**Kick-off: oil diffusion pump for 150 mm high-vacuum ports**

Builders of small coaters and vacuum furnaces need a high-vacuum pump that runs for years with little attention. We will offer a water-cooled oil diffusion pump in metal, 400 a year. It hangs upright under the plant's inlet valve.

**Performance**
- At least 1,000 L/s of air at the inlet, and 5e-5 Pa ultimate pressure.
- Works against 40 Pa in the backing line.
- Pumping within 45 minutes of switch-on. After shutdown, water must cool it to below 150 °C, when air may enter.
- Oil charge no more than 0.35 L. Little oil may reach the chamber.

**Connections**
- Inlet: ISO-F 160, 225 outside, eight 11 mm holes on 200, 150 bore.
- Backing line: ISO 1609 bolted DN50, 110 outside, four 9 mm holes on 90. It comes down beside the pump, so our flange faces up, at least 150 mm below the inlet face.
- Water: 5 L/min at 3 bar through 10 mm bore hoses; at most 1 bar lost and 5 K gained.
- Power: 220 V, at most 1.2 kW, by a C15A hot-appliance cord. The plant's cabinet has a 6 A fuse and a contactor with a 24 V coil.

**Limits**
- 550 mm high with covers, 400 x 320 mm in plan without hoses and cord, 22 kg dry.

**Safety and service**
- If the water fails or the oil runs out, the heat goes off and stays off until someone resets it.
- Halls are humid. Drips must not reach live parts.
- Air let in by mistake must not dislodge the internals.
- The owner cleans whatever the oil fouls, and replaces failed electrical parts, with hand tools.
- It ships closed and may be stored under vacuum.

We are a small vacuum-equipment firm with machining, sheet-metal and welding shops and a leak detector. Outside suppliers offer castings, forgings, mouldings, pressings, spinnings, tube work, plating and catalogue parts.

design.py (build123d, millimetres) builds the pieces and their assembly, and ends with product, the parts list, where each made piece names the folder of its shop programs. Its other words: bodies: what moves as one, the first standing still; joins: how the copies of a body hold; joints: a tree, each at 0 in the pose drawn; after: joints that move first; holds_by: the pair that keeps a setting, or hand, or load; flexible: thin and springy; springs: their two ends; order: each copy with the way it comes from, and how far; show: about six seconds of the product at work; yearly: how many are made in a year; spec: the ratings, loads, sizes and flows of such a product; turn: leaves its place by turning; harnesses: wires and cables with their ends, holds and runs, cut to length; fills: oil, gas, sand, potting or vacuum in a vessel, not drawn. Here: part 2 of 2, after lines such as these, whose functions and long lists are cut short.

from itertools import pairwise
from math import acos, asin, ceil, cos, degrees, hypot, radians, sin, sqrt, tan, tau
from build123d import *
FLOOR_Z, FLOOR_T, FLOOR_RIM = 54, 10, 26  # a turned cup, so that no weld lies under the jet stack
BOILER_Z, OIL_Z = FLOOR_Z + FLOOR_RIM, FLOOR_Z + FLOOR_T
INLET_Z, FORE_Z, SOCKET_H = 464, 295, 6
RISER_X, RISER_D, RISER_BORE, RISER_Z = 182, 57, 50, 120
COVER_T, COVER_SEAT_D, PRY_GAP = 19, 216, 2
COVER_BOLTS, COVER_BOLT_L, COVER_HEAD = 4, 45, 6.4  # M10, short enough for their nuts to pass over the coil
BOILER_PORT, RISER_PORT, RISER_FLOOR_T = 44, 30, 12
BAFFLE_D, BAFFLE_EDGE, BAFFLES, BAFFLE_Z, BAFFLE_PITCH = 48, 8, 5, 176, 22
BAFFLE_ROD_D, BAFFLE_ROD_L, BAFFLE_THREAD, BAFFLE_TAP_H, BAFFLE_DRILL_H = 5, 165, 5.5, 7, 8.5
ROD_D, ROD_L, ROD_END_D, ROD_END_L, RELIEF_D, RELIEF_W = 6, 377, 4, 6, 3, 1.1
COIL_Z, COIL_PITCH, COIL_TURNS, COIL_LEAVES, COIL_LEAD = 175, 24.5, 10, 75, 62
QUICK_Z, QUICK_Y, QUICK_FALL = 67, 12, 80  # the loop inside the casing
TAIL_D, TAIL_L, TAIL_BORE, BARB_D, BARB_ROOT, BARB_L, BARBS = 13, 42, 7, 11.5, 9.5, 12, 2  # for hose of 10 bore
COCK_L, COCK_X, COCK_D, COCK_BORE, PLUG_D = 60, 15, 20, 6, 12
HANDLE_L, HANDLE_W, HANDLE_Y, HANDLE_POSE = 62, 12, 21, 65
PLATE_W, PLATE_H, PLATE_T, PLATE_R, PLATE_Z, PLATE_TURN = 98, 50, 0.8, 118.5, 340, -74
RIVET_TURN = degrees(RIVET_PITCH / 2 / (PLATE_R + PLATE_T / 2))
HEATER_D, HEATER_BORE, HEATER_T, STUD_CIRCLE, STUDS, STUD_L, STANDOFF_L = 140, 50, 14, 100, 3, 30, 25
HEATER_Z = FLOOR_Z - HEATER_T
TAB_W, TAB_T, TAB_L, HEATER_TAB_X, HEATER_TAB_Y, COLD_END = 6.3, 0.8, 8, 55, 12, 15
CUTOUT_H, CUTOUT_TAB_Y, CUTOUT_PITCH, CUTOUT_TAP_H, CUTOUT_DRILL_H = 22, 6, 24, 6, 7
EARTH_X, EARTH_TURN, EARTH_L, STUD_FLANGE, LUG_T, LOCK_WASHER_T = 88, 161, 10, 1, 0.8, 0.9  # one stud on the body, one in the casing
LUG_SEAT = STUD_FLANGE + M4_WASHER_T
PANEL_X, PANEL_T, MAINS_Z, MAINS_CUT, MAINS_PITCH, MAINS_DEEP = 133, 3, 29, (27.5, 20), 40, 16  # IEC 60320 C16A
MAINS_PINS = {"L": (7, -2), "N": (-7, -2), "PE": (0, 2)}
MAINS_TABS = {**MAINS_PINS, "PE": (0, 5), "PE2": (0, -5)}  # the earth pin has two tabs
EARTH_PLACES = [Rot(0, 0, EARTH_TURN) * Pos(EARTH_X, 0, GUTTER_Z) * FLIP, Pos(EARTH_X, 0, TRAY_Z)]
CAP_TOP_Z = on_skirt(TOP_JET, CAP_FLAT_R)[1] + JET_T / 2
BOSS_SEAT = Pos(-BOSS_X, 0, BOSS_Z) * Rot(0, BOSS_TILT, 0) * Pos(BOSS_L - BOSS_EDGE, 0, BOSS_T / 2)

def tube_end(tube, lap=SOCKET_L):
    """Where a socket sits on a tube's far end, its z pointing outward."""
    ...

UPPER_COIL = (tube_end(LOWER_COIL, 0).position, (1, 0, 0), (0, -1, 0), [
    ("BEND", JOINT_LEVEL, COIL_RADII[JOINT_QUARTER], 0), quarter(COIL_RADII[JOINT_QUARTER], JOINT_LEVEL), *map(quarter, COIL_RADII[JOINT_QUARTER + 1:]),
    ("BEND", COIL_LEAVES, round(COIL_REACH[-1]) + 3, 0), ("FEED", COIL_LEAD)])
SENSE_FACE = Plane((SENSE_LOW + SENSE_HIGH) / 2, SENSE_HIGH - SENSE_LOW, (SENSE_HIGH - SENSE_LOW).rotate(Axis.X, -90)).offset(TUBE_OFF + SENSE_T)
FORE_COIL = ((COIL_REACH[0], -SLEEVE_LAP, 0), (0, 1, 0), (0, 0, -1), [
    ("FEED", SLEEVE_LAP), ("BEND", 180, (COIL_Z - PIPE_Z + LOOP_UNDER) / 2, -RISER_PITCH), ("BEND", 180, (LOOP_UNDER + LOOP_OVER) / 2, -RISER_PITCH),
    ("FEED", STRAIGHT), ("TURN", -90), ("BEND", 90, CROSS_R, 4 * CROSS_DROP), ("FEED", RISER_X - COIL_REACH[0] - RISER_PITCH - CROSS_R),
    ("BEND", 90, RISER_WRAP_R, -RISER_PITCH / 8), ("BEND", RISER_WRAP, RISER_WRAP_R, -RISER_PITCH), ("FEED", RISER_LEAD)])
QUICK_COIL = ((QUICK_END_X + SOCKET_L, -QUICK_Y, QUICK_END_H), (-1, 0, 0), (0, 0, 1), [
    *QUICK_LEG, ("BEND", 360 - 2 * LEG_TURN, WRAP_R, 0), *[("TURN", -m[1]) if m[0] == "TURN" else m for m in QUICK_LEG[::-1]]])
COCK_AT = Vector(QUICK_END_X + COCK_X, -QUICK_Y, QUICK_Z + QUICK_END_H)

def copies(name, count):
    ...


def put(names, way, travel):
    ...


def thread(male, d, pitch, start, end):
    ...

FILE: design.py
def mouth(tube, z):
    """A point just inside a hose tail's tip."""
    return list((Pos(0, 0, z) * tube_end(tube) * Pos(0, 0, TAIL_L - 3)).position)


def tab(copy, by, at, way):
    return {"on": copy, "by": by, "at": at, "out": [way, 0, 0]}


def mains_tab(name):
    y, z = MAINS_TABS[name]
    return tab("Mains inlet-1", "spade 6.3", [PANEL_X - MAINS_DEEP - TAB_L, y, MAINS_Z + z], -1)


CREAM, BLACK = "#d3d5b8 paint", "black heat-resistant paint"
STEEL, DRAWING, STAINLESS, ALUMINIUM = "mild steel S235", "steel DC01", "stainless steel 304", "aluminium 3003-H14"
# The oil side of the floor and riser bottom, the seats of heater and cut-outs, and the studs are masked and stay bare
MADE = {
    "Boiler tube": (STEEL, BLACK), "Boiler floor": (STEEL, BLACK), "Bulge": (DRAWING, CREAM), "Boss": (STEEL, "steel"),
    "Inlet flange": (STAINLESS, "stainless steel"), "Inlet cover": ("PA6 cast", "#c4bd94 plastic"),
    "Side pipe": (DRAWING, BLACK), "Riser": (STEEL, BLACK), "Riser bottom": (STEEL, BLACK),
    "Foreline flange": (STAINLESS, "stainless steel"), "Foreline cover": (STAINLESS, "stainless steel"),
    "Baffle rod": (STAINLESS, "stainless steel"), "Baffle plate": (STAINLESS, "stainless steel"), "Tie rod": (STAINLESS, "stainless steel"),
    "Lower coil": ("copper", CREAM), "Upper coil": ("copper", CREAM), "Sleeve": ("copper", CREAM),
    "Foreline coil": ("copper", BLACK), "Quick-cool loop": ("stainless steel 316", BLACK), "Sensing plate": ("copper", CREAM),
    "Cut-out boot": ("rubber FKM", "black plastic"),
    "Hose tail": ("brass CW617N", BLACK), "Nameplate": ("aluminium 5052-H32", "black paint"), "Post": (STEEL, CREAM),
    "Base tier": (ALUMINIUM, "aluminium"), "Middle tier": (ALUMINIUM, "aluminium"), "Upper tier": (ALUMINIUM, "aluminium"),
    "Jet cap": (ALUMINIUM, "aluminium"), "Centre tube": ("aluminium 6061-T6", "aluminium"), "Ejector": ("aluminium 6061-T6", "aluminium"),
    "Cold cap": ("copper", "nickel"), "Rib": ("copper", "nickel"), "Centre bell": (ALUMINIUM, "aluminium"), "Stack spring": (STAINLESS, "stainless steel"),
    "Gutter": (DRAWING, BLACK), "Drain tube": (STAINLESS, "stainless steel"),
    "Casing": (DRAWING, BLACK), "Casing tray": (DRAWING, BLACK), "Box hood": (DRAWING, BLACK), "Box panel": (DRAWING, BLACK),
    "Insulation pad": ("ceramic fibre board", "white"), "Insulation collar": ("ceramic fibre board", "white")}
PIECES = {name: {"folder": name.lower().replace(" ", "_").replace("-", "_"), "material": material, "finish": finish} for name, (material, finish) in MADE.items()}
for name in ("Boiler tube", "Bulge", "Side pipe", "Riser"):
    PIECES[name]["inside"] = "steel"  # no paint on the vacuum side
PIECES["Baffle rod"]["threads"] = thread(True, BAFFLE_ROD_D, 0.8, 0, BAFFLE_THREAD)
PIECES["Riser bottom"]["threads"] = thread(False, BAFFLE_ROD_D, 0.8, RISER_FLOOR_T, RISER_FLOOR_T - BAFFLE_TAP_H)
PIECES["Tie rod"]["threads"] = thread(True, ROD_END_D, 0.7, ROD_L + RELIEF_W, ROD_L + ROD_END_L)
PIECES["Top hose tail"] = {**PIECES["Hose tail"], "finish": CREAM}
A2 = {"material": STAINLESS, "finish": "stainless steel"}
COCK = {"bought": "brass plug valve DN6, 10 mm solder socket to hose tail, T handle, 10 bar", "material": "brass", "finish": "black paint"}
ABOVE, BELOW, RIGHT, BEHIND = (0, 0, 1), (0, 0, -1), (1, 0, 0), (0, 1, 0)
RIVET_WAYS = [Vector(1, 0, 0).rotate(Axis.Z, PLATE_TURN + side * RIVET_TURN) for side in (-1, 1)]
INTO_SLEEVE = {"at": [0, 0, 0], "axis": ABOVE, "angle": -5}
HEATER_WIRE, CONTROL_WIRE = "1.0 mm2 mica nickel", "0.75 mm2 silicone red"
SENSE_TABS = [SENSE_FACE.from_local_coords((-TAB_W / 2, side * CUTOUT_TAB_Y, CUTOUT_H - 2)) for side in (-1, 1)]
BODY_LUG, CASING_LUG = [list((place * Pos(0, 0, LUG_SEAT)).position) for place in EARTH_PLACES]

product = {
    "name": "Metal oil diffusion pump, size 150",
    "yearly": 400,
    "pieces": {
        **PIECES,
        "Inlet O-ring": {"bought": "ORING 170x5.3", "material": "rubber FKM"},
        "Foreline O-ring": {"bought": "ORING 60x3.55", "material": "rubber FKM"},
        "Cover bolt": {"bought": "ISO4017 M10x45"}, "Cover nut": {"bought": "ISO4032 M10"},
        "Storage valve": {"bought": "stainless diaphragm valve DN8 for vacuum, handwheel, stubs 10 x 1 for welding", **A2, "grams": 250},
        "Flange bolt": {"bought": "ISO4017 M8x25"}, "Flange nut": {"bought": "ISO4032 M8", "finish": "blackened steel"},
        "Rod nut": {"bought": "ISO4032 M4", "material": "phosphor bronze", "finish": "bronze"},  # bronze does not gall on the dry stainless rod
        "Rod washer": {"bought": "large washer ISO7093 M4, 12 x 1, stainless", **A2, "grams": 0.8},
        "Locating pin": {"bought": "slotted spring pin ISO 8752 3 x 12, stainless", "material": "stainless spring steel 301", "finish": "stainless steel", "grams": 0.4, "flexible": True},
        "Disc spring": {"bought": "conical spring washer DIN 6796 M6, 14 x 6.4 x 1.5, heat-resistant steel 1.4923", "material": "spring steel", "finish": "steel", "grams": 1.4},
        "Washer": {"bought": "large washer ISO7093 M6, 18 x 1.6, stainless", **A2, "grams": 2.8}, "Heater nut": {"bought": "ISO4035 M6", **A2},
        "Rib bolt": {"bought": "ISO4017 M6x16", **A2}, "Casing bolt": {"bought": "ISO4017 M6x12"}, "Earth washer": {"bought": "ISO7089 M4", **A2},
        "Cut-out screw": {"bought": "ISO7045 M3x5", **A2}, "Boot screw": {"bought": "ISO7045 M3x6", **A2}, "Inlet screw": {"bought": "ISO7045 M3x6"}, "Earth nut": {"bought": "ISO4032 M4", **A2},
        "Lock washer": {"bought": "spring lock washer M4, DIN 127 B, 4.1 x 7.6 x 0.9", **A2, "grams": 0.2},
        "Drive rivet": {"bought": "grooved pin 2 x 6, round head, steel, ISO 8746", "material": "mild steel", "finish": "zinc steel", "grams": 0.2},
        "Heater stud": {"bought": "weld stud M6 x 30, ISO 13918 PT, steel 4.8, copper plated", "material": STEEL, "finish": "copper plated steel", "grams": 5.5, "threads": thread(True, 6, 1, 2, STUD_L)},
        "Earth stud": {"bought": "weld stud M4 x 10, ISO 13918 PT, steel 4.8, copper plated", "material": STEEL, "finish": "copper plated steel", "grams": 0.9, "threads": thread(True, 4, 0.7, 2, EARTH_L)},
        "Standoff": {"bought": "hexagon standoff M6 x 25, female-female, 10 across flats, stainless", **A2, "grams": 12, "threads": thread(False, 6, 1, 0, STANDOFF_L)},
        "Reset pin": {"bought": "steatite rod 6 x 28", "material": "steatite ceramic", "finish": "white ceramic", "grams": 2},
        "Cock body": {**COCK, "grams": 65}, "Cock plug": {**COCK, "grams": 45},
        "Heater": {"bought": "ring heating plate 220 V 1000 W, 140 x 50 x 14, sheathed element cast in iron", "material": "cast iron", "finish": "cast iron", "grams": 1250},
        # The middle of the floor runs at 285 C at most, so its cut-out opens only on a dry boiler; the other opens when the water fails
        "Water cut-out": {"bought": "bimetal thermal cut-out, 70 C, opens when hot, hand reset, 10 A", "material": "phenolic", "finish": "black plastic", "grams": 6},
        "Cut-out": {"bought": "ceramic bimetal thermal cut-out, 320 C, opens when hot, hand reset, 10 A", "material": "steatite ceramic", "finish": "white ceramic", "grams": 8},
        "Mains inlet": {"bought": "IEC appliance inlet C16A, ceramic, 155 C, 10 A, screwed, 6.3 mm tabs", "material": "steatite ceramic", "finish": "white ceramic", "grams": 25}},
    "bodies": {"pump": ["Boiler tube-1"], "plug": ["Cock plug-1"]},
    "joins": [
        # TIG welds. Side pipe and bulge are welded through the boiler tube's open lower end; floor and riser bottom from outside, right through.
        # Rod and studs are stud-welded; the boss's seam stays open below, the gutter's is watertight, and the tray is tacked
        *[[a, b, "weld"] for a, others in {
            "Boiler tube-1": ["Boiler floor-1", "Bulge-1", "Side pipe-1"],
            "Boiler floor-1": ["Tie rod-1", "Gutter-1", *copies("Heater stud", STUDS)],
            "Bulge-1": ["Inlet flange-1", "Boss-1", *copies("Post", 2)],
            "Riser-1": ["Side pipe-1", "Riser bottom-1", "Foreline flange-1"],
            "Foreline cover-1": ["Storage valve-1"],
            "Baffle rod-1": copies("Baffle plate", BAFFLES), "Base tier-1": ["Ejector-1"], "Centre tube-1": ["Middle tier-1", "Centre bell-1"],
            "Casing-1": ["Casing tray-1", "Box hood-1", "Box panel-1"], "Box hood-1": ["Box panel-1"],
            "Gutter-1": ["Earth stud-1", "Drain tube-1"], "Casing tray-1": ["Earth stud-2"]}.items() for b in others],
        # silver-brazed by torch, the coils along their length; only the cock is soft-soldered, last
        *[[a, b, "solder"] for a, others in {
            "Lower coil-1": ["Bulge-1", "Sleeve-1", "Sleeve-2", "Sensing plate-1"], "Upper coil-1": ["Bulge-1", "Sleeve-1", "Top hose tail-1"],
            "Foreline coil-1": ["Riser-1", "Side pipe-1", "Hose tail-1", "Sleeve-2"],
            "Quick-cool loop-1": ["Boiler floor-1", "Hose tail-2", "Cock body-1"], "Cold cap-1": ["Rib-1"]}.items() for b in others],
        *[[rivet, post, "press"] for rivet, post in zip(copies("Drive rivet", 2), copies("Post", 2))],  # their ridges, 2.15 across, are not drawn
        ["Locating pin-1", "Boiler floor-1", "press"],
        *[[a, b, "glue"] for a, b in zip(copies("Insulation collar", 4), ["Insulation pad-1"] * 2 + copies("Insulation collar", 2))],  # refractory cement
        ["Inlet O-ring-1", "Inlet flange-1", "rests"]],
    "joints": [
        {"name": "cock", "type": "hinge", "on": "pump", "moves": "plug", "at": list(COCK_AT), "axis": BEHIND,
         "range": [-HANDLE_POSE, 90 - HANDLE_POSE], "holds_by": ["Cock body-1", "Cock plug-1"]}],
    "springs": [{"copy": "Stack spring-1", "from": ["pump", [0, 0, CAP_TOP_Z]], "to": ["pump", [0, 0, OIL_Z + ROD_L]]}],
    "fills": [{"in": "Boiler floor-1", "of": "silicone oil", "litres": 0.3}],
    # The plant's cabinet gives a 6 A fuse and a contactor, whose 24 V coil runs through the water cut-out. Terminals are nickel-plated steel
    "harnesses": [{
        "name": "Heater", "after": "Earth washer-1",
        "ends": {
            **{pin: mains_tab(pin) for pin in MAINS_PINS},
            "cut_in": tab("Cut-out-1", "flag 6.3", [TAB_W / 2, -CUTOUT_TAB_Y, FLOOR_Z - CUTOUT_H + 2], 1),
            "cut_out": tab("Cut-out-1", "flag 6.3", [TAB_W / 2, CUTOUT_TAB_Y, FLOOR_Z - CUTOUT_H + 2], 1),
            "heat_in": tab("Heater-1", "flag 6.3", [HEATER_TAB_X - TAB_W / 2, HEATER_TAB_Y, HEATER_Z - COLD_END + 2], -1),
            "heat_out": tab("Heater-1", "flag 6.3", [HEATER_TAB_X - TAB_W / 2, -HEATER_TAB_Y, HEATER_Z - COLD_END + 2], -1),
            "earth": {"on": "Earth stud-1", "by": "ring M4", "at": BODY_LUG, "out": list(Vector(BEHIND).rotate(Axis.Z, EARTH_TURN)), "row": BELOW}},
        "runs": [["L", 150, [76, 5, 27], [40, 0, 23], [28, -28, 22], [14, -24, 24], "cut_in"], ["cut_out", 43, [HEATER_TAB_X / 2, CUTOUT_TAB_Y, 28], "heat_in"],
                 ["heat_out", 115, [40, -20, 26], [54, -36, 24], [70, -20, 25], [80, -7, 27], "N"],
                 ["PE", 320, [78, 4, 31], [66, 36, 24], [30, 66, 21], [-25, 66, 21], [-60, 30, 21], [-74, 10, 22], [-87, 8, 30], [-88, 8, 48], "earth"]],
        "wires": [["L", "L.1", "cut_in.1", HEATER_WIRE + " brown", 4.5], ["L1", "cut_out.1", "heat_in.1", HEATER_WIRE + " brown", 4.5],
                  ["N", "heat_out.1", "N.1", HEATER_WIRE + " blue", 4.5], ["PE", "PE.1", "earth.1", HEATER_WIRE + " green-yellow"]]}, {
        "name": "Casing earth", "after": "Earth washer-2",
        "ends": {"PE": mains_tab("PE2"), "casing": {"on": "Earth stud-2", "by": "ring M4", "at": CASING_LUG, "out": [-1, 0, 0], "row": ABOVE}},
        "runs": [["casing", 100, [64, 0, 13], [56, 2, 21], [64, 20, 21], [76, 8, 21], "PE"]],
        "wires": [["PE", "PE.1", "casing.1", HEATER_WIRE + " green-yellow"]]}, {
        "name": "Interlock", "after": "Cut-out screw-4",
        "ends": {**{f"tab{k}": {"on": "Water cut-out-1", "by": "flag 6.3", "at": list(at), "out": list(-SENSE_FACE.x_dir)} for k, at in enumerate(SENSE_TABS)},
                 **{f"plant{k}": {"by": "open", "at": list(at - (0, 10, 80)), "out": ABOVE} for k, at in enumerate(SENSE_TABS)}},
        "runs": [["tab0", 80, "plant0"], ["tab1", 80, "plant1"]],
        "wires": [["+24V", "plant0.1", "tab0.1", CONTROL_WIRE, 0.2], ["COIL", "tab1.1", "plant1.1", CONTROL_WIRE, 0.2]]}],
    "order": [
        {"put": ["Boiler tube-1"]}, put("Side pipe-1", RIGHT, 20),
        {"group": "foreline", "steps": [{"put": ["Riser-1"]}, put("Riser bottom-1", BELOW, 20), put("Foreline flange-1", ABOVE, 20),
                                        put("Foreline coil-1", BELOW, 160), put("Sleeve-2", (0, -1, 0), 70)]},
        put("@foreline", RIGHT, 100),
        {"group": "bulge", "steps": [
            {"put": ["Bulge-1"]}, {"put": ["Boss-1"], "path": [[40, 0, 0], [0, 0, 70]]}, put("Lower coil-1", BELOW, 160), put("Sleeve-1", RIGHT, 130),
            {**put("Upper coil-1", ABOVE, 160), "turn": INTO_SLEEVE}, put("Inlet flange-1", ABOVE, 20),
            *[put(post, way, 20) for post, way in zip(copies("Post", 2), RIVET_WAYS)], put("Sensing plate-1", BEHIND, 20)]},
        {**put("@bulge", ABOVE, 140), "turn": INTO_SLEEVE},
        {"group": "floor", "steps": [{"put": ["Boiler floor-1"]}, put("Tie rod-1", ABOVE, 20), put(copies("Heater stud", STUDS), BELOW, 10), put("Locating pin-1", ABOVE, 30)]},
        put("@floor", BELOW, 380), put("Quick-cool loop-1", BELOW, 100),
        {"group": "gutter", "steps": [{"put": ["Gutter-1"]}, put(["Earth stud-1", "Drain tube-1"], BELOW, 20)]}, put("@gutter", BELOW, 60),
        put("Top hose tail-1", tube_end(UPPER_COIL).z_axis.direction, 100), put("Hose tail-1", tube_end(FORE_COIL).z_axis.direction, 120),
        put("Hose tail-2", RIGHT, 120), put(["Cock body-1", "Cock plug-1"], RIGHT, 120),
        put("Nameplate-1", (RIVET_WAYS[0] + RIVET_WAYS[1]).normalized(), 30), *[put(rivet, way, 20) for rivet, way in zip(copies("Drive rivet", 2), RIVET_WAYS)],
        put("Water cut-out-1", SENSE_FACE.z_dir, 20), put(copies("Cut-out screw", 4)[2:], SENSE_FACE.z_dir, 30),
        put("Cut-out boot-1", SENSE_FACE.z_dir, 50), put(copies("Boot screw", 2), SENSE_FACE.z_dir, 50),
        put(["Heater-1", "Cut-out-1"], BELOW, 60), put(copies("Cut-out screw", 2), BELOW, 60),
        *[put(copies(name, STUDS), BELOW, 40) for name in ("Washer", "Disc spring", "Heater nut", "Standoff")],
        *[put(copy, BELOW, 60) for copy in ("Earth washer-1", "Lock washer-1", "Earth nut-1")],
        {"group": "tray", "steps": [{"put": ["Casing tray-1"]}, put("Earth stud-2", ABOVE, 20)]},
        {"group": "casing", "steps": [
            {"put": ["Casing-1"]}, put("@tray", ABOVE, 100), put("Box panel-1", RIGHT, 20), put("Box hood-1", RIGHT, 50),
            *[put(copy, ABOVE, 100) for copy in ("Insulation pad-1", "Earth washer-2", "Lock washer-2", "Earth nut-2",
                                                 *copies("Insulation collar", 4), "Reset pin-1")]]},
        put("@casing", BELOW, 100), put(copies("Casing bolt", STUDS), BELOW, 30), put("Mains inlet-1", RIGHT, 40), put(copies("Inlet screw", 2), RIGHT, 20),
        {"group": "base", "steps": [{"put": ["Base tier-1"]}, put("Ejector-1", RIGHT, 30)]},
        {"group": "middle", "steps": [{"put": ["Middle tier-1"]}, put("Centre tube-1", BELOW, 150), put("Centre bell-1", BELOW, 20)]},
        put("@base", ABOVE, 410), put("@middle", ABOVE, 410), put("Upper tier-1", ABOVE, 180),
        *[put(copy, ABOVE, 80) for copy in ("Jet cap-1", "Stack spring-1", "Rod washer-1", "Rod nut-1")],
        {"group": "cold cap", "steps": [{"put": ["Cold cap-1"]}, put("Rib-1", ABOVE, 70)]},
        {"put": ["@cold cap"], "path": [[20, 0, 44], [0, 0, 40]]}, put("Rib bolt-1", BOSS_SEAT.z_axis.direction, 90),
        {"group": "baffle", "steps": [{"put": ["Baffle rod-1"]}, *[put(plate, BELOW, 150) for plate in copies("Baffle plate", BAFFLES)[::-1]]]},
        put("@baffle", ABOVE, 180),  # and screwed in by its grip
        put(["Inlet O-ring-1", "Foreline O-ring-1"], ABOVE, 20), put("Inlet cover-1", ABOVE, 20),
        {"group": "backing cover", "steps": [{"put": ["Foreline cover-1"]}, put("Storage valve-1", ABOVE, 20)]}, put("@backing cover", ABOVE, 20),
        put(copies("Flange bolt", 4), ABOVE, 40),
        *[{"put": [nut], "path": [[0, 0, -12], [0, 60 * side, 0]]} for nut, side in zip(copies("Flange nut", 4), (1, 1, -1, -1))],
        put(copies("Cover bolt", COVER_BOLTS), ABOVE, 60),
        *[{"put": [nut], "path": [[0, 0, -11], [60 * x, 60 * y, 0]]}
          for nut, (x, y) in zip(copies("Cover nut", COVER_BOLTS), ((1, 0), (0, 1), (-1, 0), (0, -1)))]],
    "show": [{"move": {"cock": -HANDLE_POSE}, "seconds": 1}, {"move": {"cock": 90 - HANDLE_POSE}, "seconds": 1}],
    "spec": {
        "mates": [["Inlet flange-1", "ISO-F160 flange", [0, 0, INLET_Z], ABOVE], ["Foreline flange-1", "PCD 90", [RISER_X, 0, FORE_Z], ABOVE],
                  *[[copy, "hose tail 10"] for copy in ("Top hose tail-1", "Hose tail-1", "Hose tail-2", "Cock body-1")], ["Mains inlet-1", "IEC 60320 C16A"]],
        "vacuum": ["Boiler tube-1", "Boiler floor-1", "Bulge-1", "Inlet flange-1", "Side pipe-1", "Riser-1", "Riser bottom-1", "Foreline flange-1"],
        "size": [None, None, INLET_Z + COVER_T + COVER_HEAD], "grams": 19600, "mbar": 5e-7, "volts": 220, "watts": 1000, "hot": {"Heater-1": 330},
        "flows": [
            {"of": "water", "bar": 3, "in": mouth(UPPER_COIL, COIL_Z), "out": mouth(FORE_COIL, COIL_Z), "bore": 6},
            {"of": "water", "bar": 3, "in": list(COCK_AT + (COCK_L - COCK_X - 3, 0, 0)), "out": mouth(QUICK_COIL, QUICK_Z),
             "open": {"cock": -HANDLE_POSE}, "shut": {"cock": 90 - HANDLE_POSE}, "bore": 6},
            {"of": "air", "in": [0, 50, INLET_Z - 8], "out": [RISER_X, 12, FORE_Z - 5]}]}}
